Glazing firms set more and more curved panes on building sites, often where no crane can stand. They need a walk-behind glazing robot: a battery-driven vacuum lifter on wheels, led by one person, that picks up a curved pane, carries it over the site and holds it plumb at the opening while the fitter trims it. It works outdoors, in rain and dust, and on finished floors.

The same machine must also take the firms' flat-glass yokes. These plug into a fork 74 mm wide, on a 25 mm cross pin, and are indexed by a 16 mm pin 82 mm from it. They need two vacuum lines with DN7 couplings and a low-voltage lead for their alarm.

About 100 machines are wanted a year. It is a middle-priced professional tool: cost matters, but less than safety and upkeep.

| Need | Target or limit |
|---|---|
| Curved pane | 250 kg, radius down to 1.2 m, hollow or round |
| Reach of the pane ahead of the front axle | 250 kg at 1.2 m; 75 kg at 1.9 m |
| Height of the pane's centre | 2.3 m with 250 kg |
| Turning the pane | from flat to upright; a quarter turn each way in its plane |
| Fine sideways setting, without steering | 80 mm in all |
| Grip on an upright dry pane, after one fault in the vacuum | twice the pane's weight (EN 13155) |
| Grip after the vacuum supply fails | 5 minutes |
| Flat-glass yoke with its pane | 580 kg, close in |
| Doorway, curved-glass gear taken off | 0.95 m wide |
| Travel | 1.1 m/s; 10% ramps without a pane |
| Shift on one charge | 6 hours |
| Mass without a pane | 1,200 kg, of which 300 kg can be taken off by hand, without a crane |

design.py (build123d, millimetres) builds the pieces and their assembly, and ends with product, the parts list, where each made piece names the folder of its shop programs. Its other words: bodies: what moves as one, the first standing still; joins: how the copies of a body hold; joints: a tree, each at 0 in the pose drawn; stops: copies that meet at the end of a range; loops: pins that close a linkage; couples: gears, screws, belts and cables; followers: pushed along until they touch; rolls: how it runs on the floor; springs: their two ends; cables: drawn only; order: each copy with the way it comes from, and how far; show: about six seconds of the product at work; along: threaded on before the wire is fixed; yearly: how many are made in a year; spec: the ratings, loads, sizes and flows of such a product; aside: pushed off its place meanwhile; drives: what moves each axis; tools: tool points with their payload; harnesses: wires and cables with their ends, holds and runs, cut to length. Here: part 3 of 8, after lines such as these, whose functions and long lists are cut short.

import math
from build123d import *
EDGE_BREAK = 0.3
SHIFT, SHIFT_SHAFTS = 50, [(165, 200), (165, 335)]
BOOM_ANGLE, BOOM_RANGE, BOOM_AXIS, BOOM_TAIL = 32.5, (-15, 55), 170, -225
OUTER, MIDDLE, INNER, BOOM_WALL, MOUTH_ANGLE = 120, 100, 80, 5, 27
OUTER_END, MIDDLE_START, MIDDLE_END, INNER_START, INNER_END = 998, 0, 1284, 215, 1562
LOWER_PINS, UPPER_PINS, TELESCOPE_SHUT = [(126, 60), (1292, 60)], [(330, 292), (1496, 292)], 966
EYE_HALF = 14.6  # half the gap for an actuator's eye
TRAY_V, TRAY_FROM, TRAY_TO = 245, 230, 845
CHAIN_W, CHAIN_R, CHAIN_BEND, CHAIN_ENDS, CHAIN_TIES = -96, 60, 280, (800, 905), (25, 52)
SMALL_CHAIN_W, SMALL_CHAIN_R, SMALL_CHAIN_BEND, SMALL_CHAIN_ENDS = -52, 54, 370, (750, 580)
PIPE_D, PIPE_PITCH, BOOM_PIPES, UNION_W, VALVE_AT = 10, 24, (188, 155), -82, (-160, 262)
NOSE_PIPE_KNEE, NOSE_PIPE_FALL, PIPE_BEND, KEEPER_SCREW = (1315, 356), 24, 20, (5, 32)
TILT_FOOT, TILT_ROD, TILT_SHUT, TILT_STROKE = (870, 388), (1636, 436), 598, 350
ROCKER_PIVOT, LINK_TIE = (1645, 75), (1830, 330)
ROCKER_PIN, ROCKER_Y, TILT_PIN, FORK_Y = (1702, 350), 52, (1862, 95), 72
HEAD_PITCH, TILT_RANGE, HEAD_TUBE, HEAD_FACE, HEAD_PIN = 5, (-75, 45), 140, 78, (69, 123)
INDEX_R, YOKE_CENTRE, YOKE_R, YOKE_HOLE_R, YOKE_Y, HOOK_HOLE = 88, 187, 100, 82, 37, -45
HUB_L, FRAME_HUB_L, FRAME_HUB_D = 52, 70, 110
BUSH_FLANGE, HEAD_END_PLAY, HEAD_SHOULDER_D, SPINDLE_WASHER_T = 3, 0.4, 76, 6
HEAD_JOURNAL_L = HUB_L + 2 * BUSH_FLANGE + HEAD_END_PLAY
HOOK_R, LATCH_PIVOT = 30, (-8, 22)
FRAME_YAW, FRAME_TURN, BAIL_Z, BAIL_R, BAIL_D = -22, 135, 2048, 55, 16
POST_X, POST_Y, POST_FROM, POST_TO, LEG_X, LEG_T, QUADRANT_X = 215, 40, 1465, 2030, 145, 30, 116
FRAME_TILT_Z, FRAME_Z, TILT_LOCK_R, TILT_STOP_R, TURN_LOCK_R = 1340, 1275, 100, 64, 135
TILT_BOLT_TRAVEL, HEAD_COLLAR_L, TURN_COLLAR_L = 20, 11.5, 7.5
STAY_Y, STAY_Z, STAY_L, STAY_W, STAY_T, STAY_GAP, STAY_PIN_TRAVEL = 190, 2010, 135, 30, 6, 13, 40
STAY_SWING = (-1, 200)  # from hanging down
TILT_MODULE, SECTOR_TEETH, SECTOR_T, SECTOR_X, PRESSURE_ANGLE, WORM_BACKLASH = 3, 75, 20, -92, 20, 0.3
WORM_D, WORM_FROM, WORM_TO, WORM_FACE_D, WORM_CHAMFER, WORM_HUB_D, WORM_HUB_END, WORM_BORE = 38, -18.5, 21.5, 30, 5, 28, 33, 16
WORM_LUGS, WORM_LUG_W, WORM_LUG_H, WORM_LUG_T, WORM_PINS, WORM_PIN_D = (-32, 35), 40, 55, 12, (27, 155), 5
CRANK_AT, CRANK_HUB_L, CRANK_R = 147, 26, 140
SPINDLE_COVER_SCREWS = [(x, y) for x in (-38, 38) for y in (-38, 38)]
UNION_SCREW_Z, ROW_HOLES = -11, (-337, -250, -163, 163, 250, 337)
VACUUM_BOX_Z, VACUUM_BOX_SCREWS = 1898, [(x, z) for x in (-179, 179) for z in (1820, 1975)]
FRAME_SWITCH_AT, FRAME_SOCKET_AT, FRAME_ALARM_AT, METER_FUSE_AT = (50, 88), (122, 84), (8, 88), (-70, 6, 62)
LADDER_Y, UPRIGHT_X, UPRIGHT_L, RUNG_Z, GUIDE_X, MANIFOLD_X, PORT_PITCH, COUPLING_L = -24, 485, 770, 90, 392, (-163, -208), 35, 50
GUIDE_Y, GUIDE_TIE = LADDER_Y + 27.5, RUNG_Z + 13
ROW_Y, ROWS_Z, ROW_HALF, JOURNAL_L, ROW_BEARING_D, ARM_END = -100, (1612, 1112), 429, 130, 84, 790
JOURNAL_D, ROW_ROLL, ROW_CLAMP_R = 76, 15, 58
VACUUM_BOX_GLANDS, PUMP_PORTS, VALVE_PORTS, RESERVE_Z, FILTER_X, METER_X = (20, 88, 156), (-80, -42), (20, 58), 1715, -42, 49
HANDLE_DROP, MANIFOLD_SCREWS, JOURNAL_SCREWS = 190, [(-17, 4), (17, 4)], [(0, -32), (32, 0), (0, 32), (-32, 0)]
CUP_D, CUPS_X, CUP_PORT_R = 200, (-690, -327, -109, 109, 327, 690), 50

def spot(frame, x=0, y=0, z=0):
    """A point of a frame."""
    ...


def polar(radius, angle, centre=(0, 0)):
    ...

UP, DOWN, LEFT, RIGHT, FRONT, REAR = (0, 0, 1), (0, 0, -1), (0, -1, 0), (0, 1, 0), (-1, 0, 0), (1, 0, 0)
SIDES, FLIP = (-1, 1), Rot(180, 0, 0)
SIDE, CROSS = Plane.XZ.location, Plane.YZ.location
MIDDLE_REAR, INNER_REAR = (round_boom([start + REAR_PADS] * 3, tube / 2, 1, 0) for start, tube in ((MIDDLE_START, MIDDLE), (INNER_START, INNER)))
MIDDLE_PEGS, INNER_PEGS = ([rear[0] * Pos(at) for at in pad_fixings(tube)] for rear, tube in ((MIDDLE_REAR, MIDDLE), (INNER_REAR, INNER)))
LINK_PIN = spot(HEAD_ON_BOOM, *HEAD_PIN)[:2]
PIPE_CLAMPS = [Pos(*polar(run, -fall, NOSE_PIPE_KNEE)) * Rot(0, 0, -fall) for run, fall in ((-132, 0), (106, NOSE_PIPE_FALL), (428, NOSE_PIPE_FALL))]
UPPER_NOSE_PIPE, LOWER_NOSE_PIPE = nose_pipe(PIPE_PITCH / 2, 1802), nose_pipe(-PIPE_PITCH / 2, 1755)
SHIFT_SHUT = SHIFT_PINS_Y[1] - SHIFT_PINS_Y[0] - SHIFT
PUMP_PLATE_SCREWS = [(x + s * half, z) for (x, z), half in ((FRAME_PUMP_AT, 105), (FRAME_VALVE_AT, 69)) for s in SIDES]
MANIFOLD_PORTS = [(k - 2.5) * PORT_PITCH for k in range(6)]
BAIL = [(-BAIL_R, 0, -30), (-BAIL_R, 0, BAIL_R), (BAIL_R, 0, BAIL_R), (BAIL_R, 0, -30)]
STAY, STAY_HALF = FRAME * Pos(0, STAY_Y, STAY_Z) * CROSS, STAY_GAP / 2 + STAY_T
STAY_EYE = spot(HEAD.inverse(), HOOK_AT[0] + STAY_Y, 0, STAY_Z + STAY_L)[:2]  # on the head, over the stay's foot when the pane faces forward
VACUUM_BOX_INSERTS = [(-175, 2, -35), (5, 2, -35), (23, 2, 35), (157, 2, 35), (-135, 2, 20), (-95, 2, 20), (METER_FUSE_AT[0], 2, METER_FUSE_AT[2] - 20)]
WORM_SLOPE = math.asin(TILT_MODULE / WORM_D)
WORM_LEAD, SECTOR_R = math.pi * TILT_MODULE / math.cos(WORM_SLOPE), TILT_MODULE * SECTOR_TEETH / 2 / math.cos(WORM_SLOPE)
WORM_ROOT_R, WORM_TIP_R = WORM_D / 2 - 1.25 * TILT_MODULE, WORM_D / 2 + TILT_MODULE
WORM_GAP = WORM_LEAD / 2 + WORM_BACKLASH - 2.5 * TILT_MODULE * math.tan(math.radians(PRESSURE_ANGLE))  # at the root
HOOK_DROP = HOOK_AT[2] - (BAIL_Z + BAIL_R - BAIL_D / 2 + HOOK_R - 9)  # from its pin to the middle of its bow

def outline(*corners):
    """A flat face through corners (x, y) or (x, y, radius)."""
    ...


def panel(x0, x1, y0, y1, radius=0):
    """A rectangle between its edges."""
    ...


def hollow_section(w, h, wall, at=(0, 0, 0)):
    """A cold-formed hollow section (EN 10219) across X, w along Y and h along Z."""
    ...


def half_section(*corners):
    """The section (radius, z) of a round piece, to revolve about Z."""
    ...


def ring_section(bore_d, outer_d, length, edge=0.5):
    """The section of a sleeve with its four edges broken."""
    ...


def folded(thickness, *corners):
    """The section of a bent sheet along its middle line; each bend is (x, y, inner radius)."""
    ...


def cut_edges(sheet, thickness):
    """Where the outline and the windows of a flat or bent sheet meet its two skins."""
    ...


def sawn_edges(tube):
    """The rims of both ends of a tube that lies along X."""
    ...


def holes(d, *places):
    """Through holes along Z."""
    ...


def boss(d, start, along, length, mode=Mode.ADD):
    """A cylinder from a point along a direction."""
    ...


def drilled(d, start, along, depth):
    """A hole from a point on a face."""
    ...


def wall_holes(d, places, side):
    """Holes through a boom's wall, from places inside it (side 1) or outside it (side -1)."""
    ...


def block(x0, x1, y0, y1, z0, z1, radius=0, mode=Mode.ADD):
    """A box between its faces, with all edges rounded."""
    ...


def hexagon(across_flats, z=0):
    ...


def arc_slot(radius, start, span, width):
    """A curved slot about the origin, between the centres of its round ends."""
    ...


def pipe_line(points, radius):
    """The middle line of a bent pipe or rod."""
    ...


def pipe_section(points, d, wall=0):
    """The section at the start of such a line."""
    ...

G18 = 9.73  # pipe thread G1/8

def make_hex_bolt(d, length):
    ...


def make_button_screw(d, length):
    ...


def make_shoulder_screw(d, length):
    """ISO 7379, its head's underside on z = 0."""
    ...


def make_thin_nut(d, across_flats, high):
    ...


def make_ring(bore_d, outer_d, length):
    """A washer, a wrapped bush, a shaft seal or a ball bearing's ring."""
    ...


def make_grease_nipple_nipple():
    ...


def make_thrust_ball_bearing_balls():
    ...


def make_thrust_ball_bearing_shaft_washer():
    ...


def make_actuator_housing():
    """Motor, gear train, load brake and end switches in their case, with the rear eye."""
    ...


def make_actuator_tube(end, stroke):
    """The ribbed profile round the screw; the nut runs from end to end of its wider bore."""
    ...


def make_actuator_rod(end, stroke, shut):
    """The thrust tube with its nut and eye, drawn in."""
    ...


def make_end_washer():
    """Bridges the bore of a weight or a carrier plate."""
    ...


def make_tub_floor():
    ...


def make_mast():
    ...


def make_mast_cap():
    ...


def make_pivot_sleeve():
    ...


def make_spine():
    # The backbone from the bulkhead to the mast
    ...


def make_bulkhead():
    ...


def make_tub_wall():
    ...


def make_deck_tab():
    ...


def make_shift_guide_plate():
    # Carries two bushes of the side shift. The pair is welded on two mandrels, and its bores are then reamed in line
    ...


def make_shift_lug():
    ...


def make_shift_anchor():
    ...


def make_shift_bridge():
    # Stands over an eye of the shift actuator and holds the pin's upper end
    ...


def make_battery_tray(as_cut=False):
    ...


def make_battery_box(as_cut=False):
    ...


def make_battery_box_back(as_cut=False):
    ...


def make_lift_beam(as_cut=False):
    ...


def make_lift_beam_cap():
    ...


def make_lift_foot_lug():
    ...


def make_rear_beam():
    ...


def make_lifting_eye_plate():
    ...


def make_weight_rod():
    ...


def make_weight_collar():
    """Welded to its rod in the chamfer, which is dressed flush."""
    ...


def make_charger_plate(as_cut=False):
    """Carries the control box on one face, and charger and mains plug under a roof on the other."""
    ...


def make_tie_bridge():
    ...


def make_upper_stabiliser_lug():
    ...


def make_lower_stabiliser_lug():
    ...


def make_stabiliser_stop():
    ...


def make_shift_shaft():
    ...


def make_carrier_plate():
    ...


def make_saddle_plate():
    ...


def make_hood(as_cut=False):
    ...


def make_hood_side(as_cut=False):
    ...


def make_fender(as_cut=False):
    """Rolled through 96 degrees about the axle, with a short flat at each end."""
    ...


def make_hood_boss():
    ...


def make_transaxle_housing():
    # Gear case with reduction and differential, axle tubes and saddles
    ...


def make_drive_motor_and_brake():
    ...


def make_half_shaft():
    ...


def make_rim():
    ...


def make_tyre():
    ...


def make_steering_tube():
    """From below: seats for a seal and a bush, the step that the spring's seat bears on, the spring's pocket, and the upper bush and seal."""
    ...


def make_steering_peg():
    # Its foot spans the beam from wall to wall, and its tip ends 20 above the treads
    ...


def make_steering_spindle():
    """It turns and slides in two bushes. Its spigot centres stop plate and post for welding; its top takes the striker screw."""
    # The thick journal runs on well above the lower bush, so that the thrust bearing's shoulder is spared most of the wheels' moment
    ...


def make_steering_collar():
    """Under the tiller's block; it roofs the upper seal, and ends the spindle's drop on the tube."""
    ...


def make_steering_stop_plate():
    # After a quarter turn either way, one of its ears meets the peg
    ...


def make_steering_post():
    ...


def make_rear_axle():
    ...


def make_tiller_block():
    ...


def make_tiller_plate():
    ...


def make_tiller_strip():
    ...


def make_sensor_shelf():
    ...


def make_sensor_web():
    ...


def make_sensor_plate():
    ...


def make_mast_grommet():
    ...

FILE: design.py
def make_chain_anchor_clamp():
    """Screwed to the upper actuator's tube; its arm carries the small chain's moving end."""
    top = TRAY_V + 3 + 2 * SMALL_CHAIN_R - UPPER_PINS[0][1]
    with BuildPart() as clamp:
        extrude(outline((-36, 33, 6), (-36, -33, 6), (30, -33, 10), (top - 16, -64, 4), (top, -64), (top, -38, 3), (36, -20, 10), (36, 33, 6)), 12)
        extrude(panel(-23.2, 23.2, -20, 20.4, 6), 12, mode=Mode.SUBTRACT)
        drilled(6, (0, 33, 6), LEFT, 13)
        holes(5, (top - 8, SMALL_CHAIN_W))
    return clamp.part


def make_small_chain_end():
    """The moving end bracket, with its strain relief."""
    with BuildPart() as small_chain_end:
        block(0, 32, -11, 11, -10, 10)
        block(14, 17, -26, -11, -10, 10)
        block(0, 18, -8, 11, -7, 7, mode=Mode.SUBTRACT)
        drilled(6.6, (18, 0, 0), REAR, 14)
        drilled(5.5, (14, -19, 0), REAR, 3)
    return small_chain_end.part


# ---- Inner boom and nose


def make_inner_boom():
    with BuildPart() as boom:
        extrude(hollow_section(INNER, INNER, BOOM_WALL, (INNER_START, BOOM_AXIS, 0)), INNER_END - INNER_START)
        wall_holes(8, INNER_PEGS, -1)
        wall_holes(16, INNER_REAR[1:], -1)
    return boom.part


def make_nose_plate():
    """Reaches back over the boom to carry the tilt actuator."""
    with BuildPart() as plate:
        extrude(outline((INNER_END, 298, 30), (1322, 402, 100), (848, 416, 26), (848, 338, 20), (1275, 322, 80), (1455, 260, 60), (1509, 195, 40),
            (1524, 82, 15), (INNER_END, 44)), 10)
        holes(12.2, TILT_FOOT, UPPER_PINS[1])
        holes(6, *[spot(place)[:2] for place in PIPE_CLAMPS[:2]])
    return plate.part


def make_nose_web():
    with BuildPart() as web:
        extrude(panel(38, 232, -FORK_Y, FORK_Y), 12)
    return web.part


def make_fork_plate():
    u, v = TILT_PIN
    with BuildPart() as plate:
        extrude(outline((INNER_END - 4, 32, 6), (u + 48, v - 46, 46), (u + 48, v + 34, 46), (INNER_END - 4, 244, 6)), 10)
        holes(28, TILT_PIN)
        holes(6, spot(PIPE_CLAMPS[2])[:2])
    return plate.part


def make_fork_boss():
    """Both bosses and both fork plates are reamed in line after welding."""
    with BuildPart() as fork_boss:
        boss(72, (0, 0, 0), UP, 10)
        holes(28, (0, 0))
    return fork_boss.part


def make_rocker_lug():
    u, v = ROCKER_PIVOT
    with BuildPart() as lug:
        extrude(outline((INNER_END + 12, v - 30), (u + 26, v - 26, 24), (u + 26, v + 18, 24), (INNER_END + 12, v + 70)), 10)
        holes(18, ROCKER_PIVOT)
    return lug.part


def make_nose_deck():
    """A shelf from the nose web forward, between the rockers."""
    with BuildPart() as deck:
        extrude(panel(-184, 42, -36, 36, 2), -6)
        holes(5, (-34, 0), (34, 0))
    return deck.part


def make_junction_box():
    with BuildPart() as box:
        block(-28, 28, -32, 32, 0, 48, 3)
        block(-41, 41, -10, 10, 0, 4)
        holes(5.5, (-34, 0), (34, 0))
    return box.part


def make_chain_bracket():
    with BuildPart() as bracket:
        extrude(outline((-22, 50), (-22, 126, 6), (84, 126, 6), (84, 50)), 6)
        holes(5, *[(26, s * 20 - CHAIN_W) for s in SIDES])
    return bracket.part


def make_chain_end():
    """The moving end bracket."""
    with BuildPart() as chain_end:
        block(0, 28, -16, 16, -28, 28)
        block(0, 28, -12, 16, -25, 25, mode=Mode.SUBTRACT)
        for s in SIDES:
            drilled(5.5, (14, -16, s * 20), RIGHT, 4)
    return chain_end.part


def make_upper_nose_pipe():
    with BuildPart() as pipe:
        sweep(pipe_section(UPPER_NOSE_PIPE, PIPE_D, 1.5), pipe_line(UPPER_NOSE_PIPE, PIPE_BEND))
    return pipe.part


def make_lower_nose_pipe():
    with BuildPart() as pipe:
        sweep(pipe_section(LOWER_NOSE_PIPE, PIPE_D, 1.5), pipe_line(LOWER_NOSE_PIPE, PIPE_BEND))
    return pipe.part


def make_clamp_stand():
    with BuildPart() as stand:
        revolve(ring_section(6.6, 22, 32), Axis.Z)
    return stand.part


def make_pipe_clamp_half():
    with BuildPart() as pipe_clamp_half:
        block(-15, 15, -22, 22, 0.3, 14, 1)
        holes(6.6, (0, 0))
        for s in SIDES:
            drilled(PIPE_D, (-15, s * PIPE_PITCH / 2, 0), REAR, 30)
    return pipe_clamp_half.part


def make_pipe_union():
    with BuildPart() as union:
        extrude(hexagon(17, -12), 22)
        boss(15, (0, 0, 10), UP, 24)
        drilled(PIPE_D, (0, 0, -12), UP, 12)
        holes(7, (0, 0))
    return union.part


def make_quick_coupling():
    with BuildPart() as coupling:
        extrude(hexagon(19, -12), 26)
        revolve(half_section((0, 14), (9, 14), (9, 24), (12, 24), (12, 52, 2), (7, 52), (7, 60), (0, 60)), Axis.Z)
        drilled(PIPE_D, (0, 0, -12), UP, 12)
        holes(7, (0, 0))
    return coupling.part


# ---- Tilt linkage and head


def make_rocker():
    u, v = ROCKER_PIVOT
    with BuildPart() as rocker:
        extrude(outline((u - 29, v - 20, 22), (u + 19, v - 28, 22), (1733, 340, 80), (1730, 398, 40), (1690, 443, 40), (1618, 464, 20),
            (1608, 420, 20), (1664, 390, 50), (1677, 322, 120)), 8)
        holes(12, ROCKER_PIVOT)
        holes(16.1, ROCKER_PIN)
        holes(12.2, TILT_ROD)
    return rocker.part


def make_tilt_crosshead():
    half = ROCKER_Y - 0.6
    with BuildPart() as crosshead:
        boss(48, (-half, 0, 0), REAR, 2 * half)
        drilled(12.2, (-half, 0, 0), REAR, 2 * half)
        holes(29, (0, 0))
    return crosshead.part


def make_tilt_foot_clevis():
    # Ties the ends of the nose plates together round the actuator's eye
    with BuildPart() as clevis:
        block(-18, 18, -INNER / 2, INNER / 2, -34, 16)
        block(-18, 18, -EYE_HALF, EYE_HALF, -17, 16, mode=Mode.SUBTRACT)
        drilled(12.2, (0, -INNER / 2, 0), RIGHT, INNER)
    return clevis.part


def make_arched_link():
    with BuildPart() as link:
        extrude(outline((1681, 379, 22), (1674, 328, 22), (1880, 304, 190), (1964, 142, 22), (2012, 162, 22), (1915, 352, 235)), 8)
        holes(18, ROCKER_PIN)
        holes(16.1, LINK_PIN)
        holes(12, polar(28, 110, LINK_PIN))
    return link.part


def make_link_tie():
    with BuildPart() as tie:
        boss(20, (0, 0, 0), REAR, 84)
    return tie.part


def make_link_spacer():
    with BuildPart() as spacer:
        revolve(ring_section(16.5, 24, 83.6), Axis.Z)
    return spacer.part


def make_head_tube():
    with BuildPart() as tube:
        extrude(hollow_section(HEAD_TUBE, HEAD_TUBE, 8, (-28, 0, 0)), HEAD_FACE + 28)
        holes(25, (0, 0))
    return tube.part


def make_head_lug():
    p, q = HEAD_PIN
    with BuildPart() as lug:
        extrude(outline((-18, HEAD_TUBE / 2), (HEAD_FACE - 6, HEAD_TUBE / 2), (HEAD_FACE - 6, q - 22), (p + 21, q - 12, 10), (p + 21, q + 30, 20),
            (-18, 90, 10)), 10)
        holes(18, HEAD_PIN)
    return lug.part


def make_stay_lug():
    # Under the head. It is thinner than the stay's gap and its hole is wide, so that the frame can rock sideways in the hook
    p, q = STAY_EYE
    with BuildPart() as lug:
        extrude(outline((p - 30, -HEAD_TUBE / 2), (p - 14, q - 16, 14), (p + 16, q - 16, 14), (HEAD_FACE - 6, -HEAD_TUBE / 2)), 4, both=True)
        holes(14, STAY_EYE)
    return lug.part


def make_head_face_plate():
    with BuildPart() as plate:
        extrude(outline((-88, -76, 40), (70, -76, 20), (104, -20, 20), (104, 20, 20), (70, 76, 20), (-88, 76, 40)), 12)
        holes(80.4, (0, 0))
        holes(16, (INDEX_R, 0))
    return plate.part


def make_swivel_hub():
    """The bearing housing of the head's rotation."""
    with BuildPart() as hub:
        revolve(ring_section(56, 80, HUB_L), Axis.Z)
    return hub.part


def make_swivel_bush():
    with BuildPart() as bush:
        revolve(half_section((25.6, BUSH_FLANGE), (36, BUSH_FLANGE), (36, 0), (28.04, 0), (28.04, -19), (27.5, -20), (25.04, -20),
            (25.04, BUSH_FLANGE - 0.6)), Axis.Z)
    return bush.part


def make_head_spindle():
    """Its turned shoulder passes through the index disc and runs on the bush, so the disc's weld has no part in the end play."""
    end, shoulder = -HEAD_JOURNAL_L, HEAD_SHOULDER_D / 2
    with BuildPart() as spindle:
        revolve(half_section((0, end + 30), (8, end + 30), (8, end), (24, end), (24.96, end + 1), (24.96, 0), (shoulder - 1, 0), (shoulder, 1),
            (shoulder, 8), (66, 8), (66, 42), (64, 44), (0, 44)), Axis.Z)
    return spindle.part


def make_spindle_washer():
    with BuildPart() as washer:
        boss(72, (0, 0, 0), UP, SPINDLE_WASHER_T)
        holes(17, (0, 0))
    return washer.part


def make_index_disc():
    with BuildPart() as disc:
        boss(2 * INDEX_R + 26, (0, 0, 0), UP, 8)
        holes(HEAD_SHOULDER_D + 0.3, (0, 0))
        holes(10.2, *[polar(INDEX_R, 22.5 * k) for k in range(16)])
    return disc.part


def make_yoke_plate():
    back, tip = YOKE_CENTRE - 50, YOKE_CENTRE + YOKE_R
    with BuildPart() as plate:
        extrude(outline((back, -YOKE_R, 22), (tip, -YOKE_R, YOKE_R), (tip, YOKE_R, YOKE_R), (back, YOKE_R, 22)), 8)
        holes(26, (YOKE_CENTRE, 0))
        holes(8, (YOKE_CENTRE + 26, 0))
        holes(16.3, *[polar(YOKE_HOLE_R, angle, (YOKE_CENTRE, 0)) for angle in (-82, -45, -22.5, 0, 22.5, 45, 82)])
    return plate.part


def make_tilt_pin():
    half = FORK_Y + 20.3
    end = [(0, half - 22), (5, half - 22), (5, half), (11.5, half), (12.48, half - 1.5)]
    with BuildPart() as pin:
        revolve(half_section(*end, *[(r, -z) for r, z in reversed(end)]), Axis.Z)
    return pin.part


def make_pin_cap():
    with BuildPart() as cap:
        revolve(half_section((5.3, 0), (25, 0), (25, 7), (24, 8), (11.2, 8), (5.3, 2.1)), Axis.Z)
    return cap.part


def make_index_plunger_body():
    with BuildPart() as body:
        extrude(hexagon(19), 8)
        boss(16, (0, 0, 0), DOWN, 26)
        holes(10.06, (0, 0))
        drilled(13, (0, 0, -20), UP, 14)
    return body.part


def make_index_plunger_pin():
    with BuildPart() as pin:
        revolve(half_section((0, -34), (4.2, -34), (4.98, -33), (4.98, -20), (6.4, -20), (6.4, -14), (4.98, -14), (4.98, 8.3), (9, 8.3), (9, 18),
            (15.5, 26, 3), (13, 37, 6), (0, 37)), Axis.Z)
    return pin.part


def make_head_lock_collar():
    # The plunger's hexagon is tightened on it, which sets the nose 0.5 off the disc
    with BuildPart() as collar:
        revolve(ring_section(16.5, 22, HEAD_COLLAR_L, 0.3), Axis.Z)
    return collar.part


def make_turn_lock_collar():
    # The same for the frame's rotation
    with BuildPart() as collar:
        revolve(ring_section(16.5, 22, TURN_COLLAR_L, 0.3), Axis.Z)
    return collar.part


def make_hook_spacer():
    with BuildPart() as spacer:
        revolve(ring_section(16.5, 24, 26.5), Axis.Z)
    return spacer.part


def make_hook_eye():
    with BuildPart() as eye:
        extrude(SIDE * outline((-17, -20), (17, -20), (17, 17, 17), (-17, 17, 17)), 10, both=True)
        revolve(half_section((0, -14), (18, -14, 4), (18, -42, 6), (0, -42)), Axis.Z)
        drilled(16.5, (0, -20, 0), RIGHT, 40)
        drilled(14.2, (0, 0, -42), UP, 10)
        drilled(22.2, (0, 0, -32), UP, 8.2)
    return eye.part


def make_hook():
    top, (y, z) = HOOK_R - HOOK_DROP, LATCH_PIVOT
    with BuildPart() as hook:
        with BuildSketch(Plane.XZ):
            with Locations((0, top)):
                Circle(9)
        revolve(axis=Axis((0, 0, -HOOK_DROP), FRONT), revolution_arc=275)
        with Locations((0, 0, top)):
            Sphere(8.8)
        boss(14, (0, 0, -32), DOWN, -top - 32)
        boss(22, (0, 0, -32), UP, 8)
        block(-7.5, 7.5, y - 3, 2, z - HOOK_DROP - 3, top + 2, 2)
        block(-5.1, 5.1, y - 4, y + 3, z - HOOK_DROP - 4, z - HOOK_DROP + 3, mode=Mode.SUBTRACT)
        drilled(3.1, (-8, y, z - HOOK_DROP), REAR, 16)
    return hook.part


def make_hook_latch():
    """Its spring holds it against the inside of the hook's tip."""
    with BuildPart() as latch:
        boss(5, (0, 0, -5), UP, 10)
        boss(3, (0, 0, -7.5), UP, 15)
        extrude(Rot(0, 0, 238.8) * panel(0, 25, -0.75, 0.75), 5, both=True)
    return latch.part


# ---- Hanger of the vacuum frame


def make_hanger_post(as_cut=False):
    """Capped and welded tight, each post is the vacuum reserve of one circuit, 0.7 l on the pump's side of the valve."""
    with BuildPart() as post:
        extrude(hollow_section(40, 40, 2), POST_TO - POST_FROM)
        drilled(11, (RESERVE_Z - POST_FROM, 0, 20), DOWN, 2)
        if not as_cut:
            fillet(sawn_edges(post), EDGE_BREAK)  # brushed
    return post.part


def make_post_cap():
    with BuildPart() as cap:
        extrude(panel(-19, 19, -19, 19, 3), 2)
    return cap.part


def make_hanger_top_bar():
    with BuildPart() as bar:
        block(20 - POST_X, POST_X - 20, -20, 20, 0, 20)
    return bar.part


def make_hanger_bottom_bar():
    with BuildPart() as bar:
        extrude(hollow_section(40, 30, 3), POST_X - 20, both=True)
        drilled(5, (0, 0, -15), UP, 3)
    return bar.part


def make_hanger_leg():
    with BuildPart() as leg:
        block(-20, 157, -20, 20, -LEG_T / 2, LEG_T / 2)
        holes(16.2, (0, 0))
        holes(10, (TILT_STOP_R, 0))
    return leg.part


def make_locking_leg():
    """The hanger's leg that carries the tilt bolt."""
    with BuildPart() as leg:
        add(make_hanger_leg())
        holes(24, (TILT_LOCK_R, 0))
    return leg.part


def make_tilt_bolt_body():
    """Its hexagon seats on the leg, and its nose ends inside the leg, clear of the quadrant."""
    with BuildPart() as body:
        extrude(hexagon(27), 10)
        boss(24, (0, 0, 0), DOWN, 28)
        holes(16.06, (0, 0))
        drilled(19, (0, 0, -18), UP, TILT_BOLT_TRAVEL + 4)
    return body.part


def make_tilt_bolt_pin():
    tip = -28 - TILT_BOLT_TRAVEL
    with BuildPart() as pin:
        revolve(half_section((0, tip), (6.5, tip), (7.98, tip + 2), (7.98, -18), (9.4, -18), (9.4, -14), (7.98, -14), (7.98, 10.3), (11, 10.3),
            (11, 56), (8, 58), (8, 62), (11, 64), (11, 70, 3), (0, 70)), Axis.Z)
    return pin.part


def make_bail_stub():
    with BuildPart() as stub:
        extrude(hollow_section(30, 30, 3, (-22, 0, 0)), 70)
        drilled(16.5, (0, 0, 15), DOWN, 3)
    return stub.part


def make_bail():
    with BuildPart() as bail:
        with BuildLine(Plane.XZ) as arch:
            Line((-BAIL_R, -30), (-BAIL_R, 0))
            ThreePointArc((-BAIL_R, 0), (0, BAIL_R), (BAIL_R, 0))
            Line((BAIL_R, 0), (BAIL_R, -30))
        sweep(pipe_section(BAIL, BAIL_D), arch.line)
    return bail.part


def make_bail_gusset():
    with BuildPart() as gusset:
        extrude(outline((BAIL_D / 2, 0), (48, 0), (48, 16, 4), (36, 32, 6), (BAIL_D / 2, 32)), 4, both=True)
    return gusset.part


def make_stay_arm():
    # From the top bar, it reaches back between guard and vacuum box. Its horn stops the stay a little past upright
    r, bar, horn = STAY_W / 2, POST_Y + 20 - STAY_Y, STAY_SWING[1] - 90
    with BuildPart() as arm:
        extrude(outline((bar - 36, 5), (bar, 5), (bar, -r), (r, -r, r), (r, r, r), (0, r), polar(r, horn), (*polar(28, horn), 2), (-30, 17), (bar, 20),
            (bar - 36, 14, 3)), STAY_GAP / 2 - 0.5, both=True)
        holes(12.2, (0, 0))
    return arm.part


def make_stay_cheek():
    # The stay hangs down while the frame is empty. Before a pane is taken, the frame is swivelled to face forward, and the stay is swung up
    # and pinned under the head. Hook and stay then hold the hanger as a parallelogram does, and the head's tilt sets the pane plumb
    with BuildPart() as cheek:
        extrude(panel(-STAY_W / 2, STAY_W / 2, -STAY_L - STAY_W / 2, STAY_W / 2, STAY_W / 2), STAY_T)
        holes(12.2, (0, 0), (0, -STAY_L))
    return cheek.part


def make_stay_tie():
    # Between the cheeks. Its end meets the arm from below, and keeps the hanging stay off the vacuum box
    with BuildPart() as tie:
        block(0, 90, -STAY_W / 2, 0, -STAY_GAP / 2, STAY_GAP / 2)
    return tie.part


def make_stay_pin():
    tip = -2 * STAY_HALF - 10
    with BuildPart() as pin:
        revolve(half_section((0, tip), (5, tip), (5.97, tip + 2), (5.97, 0), (9, 0), (9, 5), (7, 8), (7, 18), (14, 24), (14, 30, 3), (0, 30)), Axis.Z)
    return pin.part


def make_tube_plug():
    with BuildPart() as plug:
        extrude(panel(-15, 15, -15, 15, 5), 4)
        extrude(panel(-12.04, 12.04, -12.04, 12.04, 3), -11)
    return plug.part


def make_hanger_gusset():
    with BuildPart() as gusset:
        extrude(outline((95, 2012, 3), (165, 2012, 3), (POST_X + 14, 1950, 3), (POST_X + 14, 1890, 3), (POST_X - 16, 1890, 3), (95, 1996, 3)), 4)
        holes(6.6, VACUUM_BOX_SCREWS[3])
    return gusset.part


def make_hanger_strap(as_cut=False):
    with BuildPart() as strap:
        extrude(panel(-POST_X - 10, POST_X + 10, 1807, 1833, 2), 4)
        holes(6.6, *VACUUM_BOX_SCREWS[::2])
        if not as_cut:
            chamfer(cut_edges(strap, 4), EDGE_BREAK)  # brushed
    return strap.part


def make_hanger_guard(as_cut=False):
    """Half of the hoop round the vacuum equipment, with two hand windows."""
    side = POST_X + 21.5
    with BuildPart() as guard:
        extrude(folded(3, (0, -1.5), (side, -1.5, 3), (side, -470)), 52, both=True)
        for top in (-35, -255):
            extrude(CROSS * panel(top - 180, top, -22, 22, 20), side + 2, mode=Mode.SUBTRACT)
        if not as_cut:
            chamfer(cut_edges(guard, 3), EDGE_BREAK)  # brushed before bending
    return guard.part


def make_pump_plate(as_cut=False):
    with BuildPart() as plate:
        extrude(panel(-POST_X - 5, POST_X + 5, 1545, 1660, 4), 6)
        holes(5, *PUMP_PLATE_SCREWS)
        if not as_cut:
            chamfer(cut_edges(plate, 6), EDGE_BREAK)  # brushed
    return plate.part


def make_vacuum_box():
    with BuildPart() as box:
        extrude(SIDE * panel(-190, 190, -93, 93, 8), -105)
        block(-186, 186, 6, 105, -89, 89, mode=Mode.SUBTRACT)
        for x, z in VACUUM_BOX_SCREWS:
            boss(16, (x, 0, z - VACUUM_BOX_Z), RIGHT, 105)
            drilled(5, (x, 105, z - VACUUM_BOX_Z), LEFT, 14)
            drilled(6, (x, 0, z - VACUUM_BOX_Z), RIGHT, 10)
        for x, _, z in VACUUM_BOX_INSERTS:
            drilled(4, (x, 6, z), LEFT, 5)
        with Locations(SIDE * Pos(0, -10)), GridLocations(300, 70, 2, 2):
            Cylinder(3.5, 3)  # screw heads in its back
        for x in VACUUM_BOX_GLANDS:
            drilled(16.5, (x, 60, -93), UP, 4)
        drilled(12.2, (*FRAME_SWITCH_AT, -93), UP, 4)
        drilled(16.5, (*FRAME_SOCKET_AT, -93), UP, 4)
        drilled(22.3, (*FRAME_ALARM_AT, -93), UP, 4)
    return box.part


def make_vacuum_box_lid():
    with BuildPart() as lid:
        extrude(SIDE * Pos(0, 0, -105) * panel(-190, 190, -93, 93, 8), -22)
        block(-186, 186, 105, 123, -89, 89, mode=Mode.SUBTRACT)
        for x, z in VACUUM_BOX_SCREWS:
            boss(16, (x, 105, z - VACUUM_BOX_Z), RIGHT, 18)
            drilled(5.5, (x, 127, z - VACUUM_BOX_Z), LEFT, 22)
            drilled(11, (x, 127, z - VACUUM_BOX_Z), LEFT, 2)
        extrude(SIDE * Pos(0, 0, -127) * (panel(-166, 166, -78, 78, 5) - panel(-164, 164, -76, 76, 3)), 1, mode=Mode.SUBTRACT)  # the front panel's seam
        block(METER_X - 10, METER_X + 10, 123, 127, -46, 46, mode=Mode.SUBTRACT)
    return lid.part


def make_battery_meter():
    with BuildPart() as meter:
        block(-14, 14, 0, 3, -50, 50)
        block(-9.8, 9.8, -14, 0, -45.8, 45.8)
        with Locations(SIDE * Pos(0, 0, -3)), GridLocations(0, 9, 1, 10):
            Box(8, 5, 1, mode=Mode.SUBTRACT)
    return meter.part


def make_meter_fuse_block():
    with BuildPart() as fuse_block:
        block(-12, 12, 0, 20, -12, 12)
        block(-12, 12, 20, 32, 1, 11)  # the fuse's carrier
        block(-7, 7, 0, 2, -27, -12)
        drilled(4.5, (0, 0, -20), RIGHT, 2)
    return fuse_block.part


def make_frame_alarm():
    with BuildPart() as alarm:
        revolve(half_section((0, -34), (10.5, -34), (10.5, -13), (11, -13), (11, 0), (14.5, 0), (14.5, 14, 3), (0, 14)), Axis.Z)
    return alarm.part


def make_frame_battery():
    with BuildPart() as battery:
        block(-75, 75, 0, 65, 0, 94, 2)
    return battery.part


def make_frame_battery_stop():
    # Keeps the battery down in its strap
    with BuildPart() as stop:
        extrude(CROSS * folded(2, (1, 24), (1, 1, 2), (40, 1)), 30, both=True)
        for s in SIDES:
            drilled(4.5, (s * 20, 0, 15), RIGHT, 2)
    return stop.part


def make_frame_battery_strap():
    with BuildPart() as strap:
        extrude(folded(2, (-98, 1), (-76.5, 1, 2), (-76.5, 66, 2), (76.5, 66, 2), (76.5, 1, 2), (98, 1)), 12, both=True)
        for s in SIDES:
            drilled(4.5, (s * 90, 0, 0), RIGHT, 2)
    return strap.part


def make_frame_switch_unit():
    with BuildPart() as unit:
        block(-60, 60, 0, 60, 0, 70, 3)
        block(-73, 73, 0, 2, 25, 45)
        for s in SIDES:
            drilled(4.5, (s * 67, 0, 35), RIGHT, 2)
    return unit.part


def make_frame_main_switch():
    with BuildPart() as switch:
        block(-14.5, 14.5, -8.75, 8.75, -24, -4)
        boss(12, (0, 0, -4), UP, 12)
        boss(6, (0, 0, 8), UP, 17.5)
    return switch.part


def make_switch_boot():
    with BuildPart() as boot:
        extrude(hexagon(17), 6)
        revolve(half_section((0, 6), (8, 6), (8, 11), (5, 15), (4.5, 28, 3), (0, 28)), Axis.Z)
        drilled(12, (0, 0, 0), UP, 10)
        drilled(6.4, (0, 0, 0), UP, 26)
    return boot.part


def make_charging_socket():
    with BuildPart() as socket:
        extrude(hexagon(19), 3)
        revolve(half_section((0, -16), (6.5, -16), (6.5, -10), (8, -10), (8, 4), (9.5, 4), (9.5, 15, 2), (0, 15)), Axis.Z)
    return socket.part


def make_frame_pump():
    with BuildPart() as pump:
        block(-112, 112, 0, 4, -25, 25)
        boss(76, (-20, 41, 0), REAR, 115)
        boss(79, (45, 41, 0), REAR, 12)  # band clamp
        block(45, 57, 79, 86, -10, 10, 2)
        block(-98, -15, 0, 84, -42, 75, 8)
        for x in PUMP_PORTS:
            drilled(G18, (x, 36, 75), DOWN, 8)
        for s in SIDES:
            drilled(5.5, (s * 105, 0, 0), RIGHT, 4)
    return pump.part


def make_check_valve():
    with BuildPart() as valve:
        extrude(hexagon(19), 14)
        revolve(half_section((0, -6), (G18 / 2, -6), (G18 / 2, 14), (10, 14), (10, 46), (7, 50), (7, 64), (0, 64)), Axis.Z)
        holes(5, (0, 0))
    return valve.part


def make_frame_valve():
    """Its knob lies within the guard, and turns to release only while the catch beside it is pressed."""
    with BuildPart() as valve:
        block(-76, 76, 0, 4, -20, 20)
        block(-62, 62, 0, 70, -70, 70, 4)
        boss(30, (0, 70, -35), RIGHT, 6)
        block(-5, 5, 74, 86, -55, -5, 3)
        boss(14, (40, 70, -35), RIGHT, 8)
        for s in SIDES:
            drilled(5.5, (s * 69, 0, 0), RIGHT, 4)
            for y in VALVE_PORTS:
                drilled(G18, (s * 34, y, 70), DOWN, 8)
    return valve.part


def make_frame_gauge():
    with BuildPart() as gauge:
        boss(G18, (0, 0, 0), DOWN, 6)
        extrude(hexagon(14), 20)
        boss(63, (0, -12, 48), RIGHT, 28)
        drilled(57, (0, 16, 48), LEFT, 3)
    return gauge.part


def make_vacuum_switch():
    with BuildPart() as switch:
        boss(G18, (0, 0, 0), DOWN, 6)
        extrude(hexagon(22), 22)
        boss(18, (0, 0, 22), UP, 34)
    return switch.part


# ---- Tilting bracket, ladder and cups


def make_swivel_plate():
    with BuildPart() as plate:
        extrude(outline((-85, -128, 25), (110, -128, 10), (TURN_LOCK_R + 22, -25, 20), (TURN_LOCK_R + 22, 25, 20), (110, 128, 10), (-85, 128, 25)),
            10)
        holes(FRAME_HUB_D + 0.4, (0, 0))
        holes(16, (TURN_LOCK_R, 0))
    return plate.part


def make_frame_hub():
    # Seats for two sealed bearings 6210, 50 mm apart: 11 kN on each from a full load upright
    r, end = FRAME_HUB_D / 2, FRAME_HUB_L / 2
    half = [(41, end - 20), (44.99, end - 20), (44.99, end - 0.5), (45.5, end), (r - 1, end), (r, end - 1)]
    with BuildPart() as hub:
        revolve(half_section(*half, *[(x, -z) for x, z in reversed(half)]), Axis.Z)
    return hub.part


def make_frame_spacer():
    with BuildPart() as spacer:
        revolve(ring_section(50.3, 60, FRAME_HUB_L - 40), Axis.Z)
    return spacer.part


def make_hub_plate():
    """With the swivel plate it boxes the hub in, and takes the pane's whole moment to the locked quadrant."""
    half = [(-72, 60, 30), (0, QUADRANT_X), (72, QUADRANT_X)]
    with BuildPart() as plate:
        extrude(outline(*half, *[(c[0], -c[1], *c[2:]) for c in reversed(half)]), 6)
        holes(FRAME_HUB_D + 0.4, (0, 0))
    return plate.part

def make_tilt_quadrant():
    """Its slot ends on a screw in the hanger's leg. The worm holds the pane at any angle, and one sprung bolt is its second hold, at every
    15 degrees. The crank eases the bolt, which is then held out by its cord; let go, it drops into the next hole."""
    play, rim = math.degrees(0.5 / TILT_STOP_R), TILT_LOCK_R + 20
    with BuildPart() as quadrant:
        extrude(outline((-15, -90), (10, -90, 10), (rim, -20, 20), (rim, rim, rim - 2), (-20, rim), (-20, 66), (-15, 58)), 10)
        extrude(arc_slot(TILT_STOP_R, play, 90 - 2 * play, 11), 10, mode=Mode.SUBTRACT)
        holes(12, (0, 0))
        holes(16.2, *[polar(TILT_LOCK_R, angle) for angle in range(0, 91, 15)])
    return quadrant.part


def tooth_gap():
    """The gap between two involute teeth of the tilt sector, centred on X."""
    pressure = math.atan(math.tan(math.radians(PRESSURE_ANGLE)) / math.cos(WORM_SLOPE))
    flanks = {s: [] for s in SIDES}
    for radius in (SECTOR_R - 1.25 * TILT_MODULE, SECTOR_R, SECTOR_R + 1.25 * TILT_MODULE):
        roll = math.acos(SECTOR_R * math.cos(pressure) / radius)
        half = math.degrees(math.pi / 2 / SECTOR_TEETH + math.tan(roll) - roll - math.tan(pressure) + pressure)
        for s in SIDES:
            flanks[s].append(polar(radius, s * half))
    return Face(Wire([*[Edge.make_three_point_arc(*flanks[s]) for s in SIDES], *[Edge.make_line(flanks[-1][k], flanks[1][k]) for k in (0, -1)]]))


def make_tilt_sector(as_cut=False):
    # Its teeth slant as the worm's thread does. Its two holes set it true to the tilt axis, for hobbing and for welding
    pitch, twist = 360 / SECTOR_TEETH, math.degrees(SECTOR_T / 2 * math.tan(WORM_SLOPE) / SECTOR_R)
    last = 90 + 2.5 * pitch
    with BuildPart() as sector:
        extrude(outline((-15, 12), (33, 12, 5), (33, -25), (130, -25), (130, 130), polar(130, last), (-15, 70)), SECTOR_T / 2, both=True)
        Cylinder(SECTOR_R + TILT_MODULE, SECTOR_T, mode=Mode.INTERSECT)
        holes(12, (80, 0), (0, 80))
        if not as_cut:
            gap = loft([Pos(0, 0, s * SECTOR_T / 2) * Rot(0, 0, s * twist) * tooth_gap() for s in SIDES], mode=Mode.PRIVATE)
            with Locations(*[Rot(0, 0, last - k * pitch) for k in range(25)]):
                add(gap, mode=Mode.SUBTRACT)
    return sector.part


def make_tilt_worm():
    # One right-hand start, so flat that the pane cannot turn it. It is the gear's wearing piece, and runs in grease
    bore, hub, face, over = WORM_BORE / 2, WORM_HUB_D / 2, WORM_FACE_D / 2, WORM_TIP_R + 0.2
    mouth = WORM_GAP / 2 + (over - WORM_ROOT_R) * math.tan(math.radians(PRESSURE_ANGLE))
    with BuildPart() as worm:
        # Both ends are chamfered to below the root, so that the thread runs out blunt
        revolve(half_section((bore, WORM_FROM + 0.5), (bore + 0.5, WORM_FROM), (face, WORM_FROM), (WORM_TIP_R, WORM_FROM + WORM_CHAMFER),
            (WORM_TIP_R, WORM_TO - WORM_CHAMFER), (face, WORM_TO), (hub, WORM_TO), (hub, WORM_HUB_END - 0.5), (hub - 0.5, WORM_HUB_END),
            (bore + 0.5, WORM_HUB_END), (bore, WORM_HUB_END - 0.5)), Axis.Z)
        groove = sweep(half_section((WORM_ROOT_R, -WORM_GAP / 2), (over, -mouth), (over, mouth), (WORM_ROOT_R, WORM_GAP / 2)),
            Edge.make_helix(WORM_LEAD, WORM_LEAD, WORM_D / 2), is_frenet=True, mode=Mode.PRIVATE)
        for turn in range(-3, 3):
            add(Pos(0, 0, turn * WORM_LEAD) * groove, mode=Mode.SUBTRACT)
        drilled(WORM_PIN_D, (0, -hub, WORM_PINS[0]), RIGHT, WORM_HUB_D)
    return worm.part


def make_worm_shaft():
    r, first, last = WORM_BORE / 2 - 0.02, WORM_LUGS[0], CRANK_AT + CRANK_HUB_L
    with BuildPart() as shaft:
        revolve(half_section((0, first), (r - 1, first), (r, first + 1), (r, last - 1), (r - 1, last), (0, last)), Axis.Z)
        for z in WORM_PINS:
            drilled(WORM_PIN_D, (0, -r, z), RIGHT, 2 * r)
    return shaft.part


def make_worm_lug():
    half = WORM_LUG_W / 2
    with BuildPart() as lug:
        extrude(outline((-WORM_LUG_H, -half), (14, -half, 10), (14, half, 10), (-WORM_LUG_H, half)), WORM_LUG_T)
        holes(18, (0, 0))
    return lug.part


def make_worm_lug_packer():
    # Between the hanger's bottom bar and the rear lug, it makes room for the worm's hub
    with BuildPart() as packer:
        block(-WORM_LUG_H, 30 - WORM_LUG_H, -WORM_LUG_W / 2, WORM_LUG_W / 2, 20, WORM_LUGS[1])
    return packer.part


def make_tilt_crank():
    with BuildPart() as crank:
        boss(WORM_HUB_D, (0, 0, 0), UP, CRANK_HUB_L)
        extrude(Pos(0, 0, CRANK_HUB_L) * outline((0, 12), (-CRANK_R - 10, 10, 9), (-CRANK_R - 10, -10, 9), (0, -12)), -10)
        revolve(Pos(-CRANK_R, 0, CRANK_HUB_L) * half_section((0, 0), (8, 0), (8, 12), (12.5, 60), (11, 80, 6), (0, 80)), Axis((-CRANK_R, 0, 0), UP))
        holes(WORM_BORE, (0, 0))
        drilled(WORM_PIN_D, (0, -WORM_HUB_D / 2, WORM_PINS[1] - CRANK_AT), RIGHT, WORM_HUB_D)
    return crank.part


def make_tilt_stop():
    """On a quadrant's front edge; it meets the hanger's leg when the frame is upright."""
    with BuildPart() as stop:
        extrude(panel(-20, 20, -18, 18, 3), 10)
    return stop.part


def make_rotation_disc():
    with BuildPart() as disc:
        boss(310, (0, 0, 6), DOWN, 10)
        holes(50.2, (0, 0))
        holes(10.2, *[polar(TURN_LOCK_R, 45 * k) for k in range(8)])
        holes(5, *SPINDLE_COVER_SCREWS)
    return disc.part


def make_spindle_cover():
    with BuildPart() as cover:
        extrude(panel(-56, 56, -56, 56, 3), 2)
        holes(62, (0, 0))
        holes(5.5, *SPINDLE_COVER_SCREWS)
    return cover.part


def make_turn_stop():
    # One on the disc and one on the swivel plate end the frame's rotation
    half = (180 - FRAME_TURN) / 2
    with BuildPart() as stop:
        extrude(outline(polar(60, -half), polar(85, -half), polar(85, half), polar(60, half)), 8)
    return stop.part


def make_frame_spindle():
    shoulder, end = FRAME_HUB_L + 8, FRAME_HUB_L + 36
    with BuildPart() as spindle:
        revolve(half_section((12.55, -15.5), (13, -16), (24, -16), (24.96, -15), (24.96, 6), (30, 6), (30, 9), (24.99, 9), (24.99, shoulder - 1),
            (24, shoulder), (20, shoulder), (20, end - 1), (19, end), (13, end), (12.55, end - 0.5)), Axis.Z)
        drilled(6, (0, 25, UNION_SCREW_Z), LEFT, 15)
    return spindle.part


def make_set_screw_m6x12():
    with BuildPart() as m6x12:
        boss(6, (0, 0, 0), DOWN, 12)
        extrude(hexagon(3), -3, mode=Mode.SUBTRACT)
    return m6x12.part


def make_frame_washer():
    with BuildPart() as washer:
        boss(62, (0, 0, 0), UP, 6)
        holes(40.5, (0, 0))
    return washer.part


def make_rotary_union_shaft():
    end = FRAME_HUB_L + 36
    with BuildPart() as shaft:
        revolve(half_section((0, -34), (12.5, -34, 2), (12.5, end), (16, end), (16, end + 4), (10, end + 4), (10, end + 24), (13, end + 24),
            (13, end + 30), (0, end + 30)), Axis.Z)
    return shaft.part


def make_rotary_union_housing():
    with BuildPart() as housing:
        revolve(half_section((10.05, 0.1), (21, 0.1), (21, 32, 3), (0, 32), (0, 26.1), (13.1, 26.1), (13.1, 19.9), (10.05, 19.9)), Axis.Z)
    return housing.part


def make_ladder_upright(as_cut=False):
    with BuildPart() as upright:
        extrude(hollow_section(50, 50, 2), UPRIGHT_L / 2, both=True)
        for x in ROW_HOLES:
            drilled(10.2, (x, 0, 25), DOWN, 2)
        if not as_cut:
            fillet(sawn_edges(upright), EDGE_BREAK)  # brushed
    return upright.part


def make_ladder_rung():
    with BuildPart() as rung:
        extrude(hollow_section(40, 40, 3), UPRIGHT_X - 25, both=True)
        holes(11, (FILTER_X, 0))
    return rung.part


def make_vacuum_filter():
    """Its stem is pushed through a rung."""
    with BuildPart() as vacuum_filter:
        revolve(half_section((2.5, -58), (6.5, -58), (6.5, -44), (15, -40, 3), (15, 0, 2), (5.54, 0), (5.54, 47), (5, 48), (2.5, 48)), Axis.Z)
    return vacuum_filter.part


def make_port_plug():
    with BuildPart() as port_plug:
        boss(14, (0, 0, 0), UP, 3)
        boss(G18, (0, 0, 0), DOWN, 6)
        extrude(hexagon(5, 3), -5, mode=Mode.SUBTRACT)
    return port_plug.part


def make_reserve_port():
    # Welded tight all round
    with BuildPart() as port:
        boss(22, (0, 0, 0), UP, 8)
        holes(G18, (0, 0))
    return port.part


def make_ladder_strut():
    with BuildPart() as strut:
        extrude(hollow_section(20, 60, 2), RUNG_Z - 20, both=True)
        drilled(5, (0, 10, 0), LEFT, 2)
    return strut.part


def make_hose_guide():
    with BuildPart() as guide:
        extrude(hollow_section(15, 35, 1.5), RUNG_Z + 20, both=True)
        for s in SIDES:  # for a tie that keeps the hose off the mouth's edge
            drilled(4, (GUIDE_TIE, 7.5, s * 6), LEFT, 1.5)
    return guide.part


def make_handle_post():
    with BuildPart() as post:
        extrude(hollow_section(40, 40, 3), UPRIGHT_L / 2 - RUNG_Z - 20)
    return post.part


def make_handle_pad():
    with BuildPart() as pad:
        extrude(panel(-72, 72, -11, 11, 4), 8)
        holes(6, (-60, 0), (60, 0))
    return pad.part


def make_bow_handle():
    with BuildPart() as handle:
        extrude(SIDE * folded(16, (-60, 0), (-60, 42, 10), (60, 42, 10), (60, 0)), 10, both=True)
        holes(6.6, (-60, 0), (60, 0))
        for s in SIDES:
            drilled(11, (s * 60, 0, 50), DOWN, 32)
    return handle.part


def make_manifold_foot():
    with BuildPart() as foot:
        extrude(panel(-28, 28, -13, 14, 2), 20)
        holes(6, *MANIFOLD_SCREWS)
    return foot.part


def make_manifold():
    with BuildPart() as manifold:
        block(-110, 110, -26, 14, 0, 25)
        holes(6.6, *MANIFOLD_SCREWS)
        for s in SIDES:
            drilled(8.8, (s * 110, -13, 11), (-s, 0, 0), 110)
            drilled(G18, (s * 110, -13, 11), (-s, 0, 0), 8)
        for x in MANIFOLD_PORTS:
            drilled(8.8, (x, -13, 25), DOWN, 14)
            drilled(G18, (x, -13, 25), DOWN, 7)
    return manifold.part


def make_manifold_prop():
    """On the rung's face, under the manifold's overhanging ports."""
    with BuildPart() as prop:
        extrude(panel(-7, 7, -60, 0, 1), 3)
    return prop.part


def make_cup_coupling():
    """Its valve shuts the port when the sleeve is pushed back and the plug comes out, so that a cup off the pane is cut off."""
    with BuildPart() as coupling:
        extrude(hexagon(17), 7)
        revolve(half_section((0, -6), (G18 / 2, -6), (G18 / 2, 7), (8, 7), (8, 12), (11, 12), (11, 34, 2), (0, 34)), Axis.Z)
        drilled(10, (0, 0, 34), DOWN, 14)
        holes(6, (0, 0))
    return coupling.part


def make_coupling_plug():
    with BuildPart() as coupling_plug:
        revolve(half_section((3, 20), (5, 20), (5, 34), (7, 34), (7, COUPLING_L, 1), (3, COUPLING_L)), Axis.Z)
    return coupling_plug.part


def make_row_tube():
    with BuildPart() as tube:
        extrude(hollow_section(50, 50, 2), ROW_HALF, both=True)
        for x in CUPS_X[1:-1]:
            drilled(11, (x, 25, 0), LEFT, 2)
            drilled(18, (x, -25, 0), RIGHT, 2)
    return tube.part


def make_hose_bridge():
    # A cup's hose is tied to it, clear of the hanger
    with BuildPart() as hose_bridge:
        extrude(outline((-17, 0), (-6, 0), (-6, 8), (6, 8), (6, 0), (17, 0), (17, 12, 3), (-17, 12, 3)), 2, both=True)
    return hose_bridge.part


def make_row_arm(as_cut=False):
    start = ROW_HALF + JOURNAL_L + 12
    with BuildPart() as arm:
        extrude(hollow_section(50, 50, 2, (start, 0, 0)), ARM_END - start)
        drilled(11, (CUPS_X[-1], 25, 0), LEFT, 2)
        drilled(18, (CUPS_X[-1], -25, 0), RIGHT, 2)
        if not as_cut:
            fillet(sawn_edges(arm), EDGE_BREAK)  # brushed
    return arm.part


def make_arm_flange():
    """Welded to its tube round the four corners, between the screws."""
    with BuildPart() as flange:
        boss(ROW_BEARING_D + 2, (0, 0, 0), UP, 6)
        holes(6.6, *JOURNAL_SCREWS)
        holes(12, (0, 0))
    return flange.part


def make_row_flange():
    """A screw through the slot in its ear clamps it to the sleeve's arm; the slot's ends limit the row's roll."""
    half = ROW_ROLL - math.degrees(0.5 / ROW_CLAMP_R)
    with BuildPart() as flange:
        boss(ROW_BEARING_D + 2, (0, 0, 0), UP, 6)
        extrude(outline((0, -30), (ROW_CLAMP_R + 14, -30, 16), (ROW_CLAMP_R + 14, 30, 16), (0, 30)), 6)
        extrude(arc_slot(ROW_CLAMP_R, -half, 2 * half, 9), 6, mode=Mode.SUBTRACT)
        holes(6.6, *JOURNAL_SCREWS)
        holes(12, (0, 0))
    return flange.part


def make_row_journal():
    # Joins a row's tube and its arm into one stiff beam, and turns greased in the bearing
    with BuildPart() as journal:
        revolve(ring_section(50, JOURNAL_D - 0.2, JOURNAL_L, 1), Axis.Z)
        for x, y in JOURNAL_SCREWS:
            drilled(6, (x, y, 0), UP, 18)
            drilled(6, (x, y, JOURNAL_L), DOWN, 18)
    return journal.part


def make_row_bearing():
    with BuildPart() as bearing:
        revolve(ring_section(JOURNAL_D, ROW_BEARING_D, JOURNAL_L - 1), Axis.Z)
    return bearing.part


def make_row_sleeve():
    """Slides on an upright; its screw goes into one of the upright's holes."""
    with BuildPart() as sleeve:
        extrude(hollow_section(60, 60, 4), 40, both=True)
        drilled(11, (0, 30, 0), LEFT, 4)
    return sleeve.part


def make_sleeve_arm():
    """Cradles a row's bearing on the side of its sleeve, and takes the clamp screw."""
    with BuildPart() as arm:
        extrude(outline((30, -38), (82, -38, 6), (82, 38, 6), (30, 38)), 20)
        holes(ROW_BEARING_D, (0, 0))
        holes(8, (ROW_CLAMP_R, 0))
    return arm.part


def make_cup_holder():
    """Its stem reaches through the row's tube to the far wall, so that the bolt doesn't crush the tube."""
    with BuildPart() as holder:
        revolve(half_section((5.25, -47.65), (8.4, -47.65), (8.9, -47.15), (8.9, 0), (20, 0), (20, 17.5), (19.5, 18), (5.25, 18)), Axis.Z)
    return holder.part


def make_suction_cup_plate():
    with BuildPart() as plate:
        revolve(half_section((5, 0), (24, 0), (28, 8), (78, 8), (78, 16), (0, 16), (0, 14), (5, 14)), Axis.Z)
        extrude(panel(-22, 22, -66, 66, 4), 8)
        drilled(10, (0, 0, 0), UP, 8)
        boss(10, (0, CUP_PORT_R, 0), DOWN, 4)
        boss(14, (0, -CUP_PORT_R, 8), DOWN, 18)
        holes(5, (0, -CUP_PORT_R))
    return plate.part


def make_suction_cup():
    lip = CUP_D / 2
    with BuildPart() as cup:
        revolve(half_section((0, 16), (78, 16), (78, 10), (83, 10), (lip, 32), (lip - 2, 33), (76, 22), (70, 22), (69, 25), (65, 25), (64, 22),
            (60, 22), (59, 25), (0, 25)), Axis.Z)
        block(-1.5, 1.5, -62, 62, 22.5, 26, mode=Mode.SUBTRACT)
        holes(5, (0, -CUP_PORT_R))
    return cup.part


if __name__ == "__main__":
    tub_floor = make_tub_floor()
    mast = make_mast()
    pivot_sleeve = make_pivot_sleeve()
    mast_cap = make_mast_cap()
    spine = make_spine()
    bulkhead = make_bulkhead()
    tub_wall = make_tub_wall()
    deck_tab = make_deck_tab()
    shift_guide_plate = make_shift_guide_plate()
    shift_anchor = make_shift_anchor()
    shift_bridge = make_shift_bridge()
    lower_stabiliser_lug = make_lower_stabiliser_lug()
    stabiliser_stop = make_stabiliser_stop()
    upper_stabiliser_lug = make_upper_stabiliser_lug()
    battery_tray = make_battery_tray()
    battery_box = make_battery_box()
    battery_box_back = make_battery_box_back()
    small_weld_nut = make_thin_nut(5, 10, 4)
    lift_beam = make_lift_beam()
    lift_beam_cap = make_lift_beam_cap()
    lift_foot_lug = make_lift_foot_lug()
    rear_beam = make_rear_beam()
    lifting_eye_plate = make_lifting_eye_plate()
    steering_tube = make_steering_tube()
    steering_peg = make_steering_peg()
    weight_rod = make_weight_rod()
    weight_collar = make_weight_collar()
    charger_plate = make_charger_plate()
    sensor_shelf = make_sensor_shelf()
    sensor_web = make_sensor_web()
    sensor_plate = make_sensor_plate()
    tie_bridge = make_tie_bridge()
    mast_grommet = make_mast_grommet()
    wrapped_bush_40x20 = make_ring(40, 44, 20)
    wrapped_bush_30x30 = make_ring(30, 34, 30)
    shift_shaft = make_shift_shaft()
    shift_actuator_housing = make_actuator_housing()
    shift_actuator_tube = make_actuator_tube(SHIFT_SHUT - 24, 2 * SHIFT)
    shift_actuator_rod = make_actuator_rod(SHIFT_SHUT - 24, 2 * SHIFT, SHIFT_SHUT)
    carrier_plate = make_carrier_plate()
    saddle_plate = make_saddle_plate()
    shift_lug = make_shift_lug()
    end_washer = make_end_washer()
    hex_bolt_m12x25 = make_hex_bolt(12, 25)
    shoulder_screw_12x40 = make_shoulder_screw(12, 40)
    transaxle_housing = make_transaxle_housing()
    drive_motor_and_brake = make_drive_motor_and_brake()
    half_shaft = make_half_shaft()
    hex_bolt_m10x30 = make_hex_bolt(10, 30)
    hood = make_hood()
    hood_side = make_hood_side()
    fender = make_fender()
    hood_boss = make_hood_boss()
    button_screw_m8x25 = make_button_screw(8, 25)
    rim = make_rim()
    tyre = make_tyre()
    hex_bolt_m12x20 = make_hex_bolt(12, 20)
    wrapped_bush_50x40 = make_ring(50, 55, 40)
    lower_steering_seal = make_ring(49.9, 72, 8)
    upper_steering_seal = make_ring(29.9, 37, 4)
    grease_nipple = make_grease_nipple_nipple()
    steering_collar = make_steering_collar()
    tiller_block = make_tiller_block()
    tiller_plate = make_tiller_plate()
    tiller_strip = make_tiller_strip()
    steering_spindle = make_steering_spindle()
    steering_stop_plate = make_steering_stop_plate()
    steering_post = make_steering_post()
    rear_axle = make_rear_axle()
    thrust_bearing_shaft_washer = make_thrust_ball_bearing_shaft_washer()
    thrust_bearing_balls = make_thrust_ball_bearing_balls()
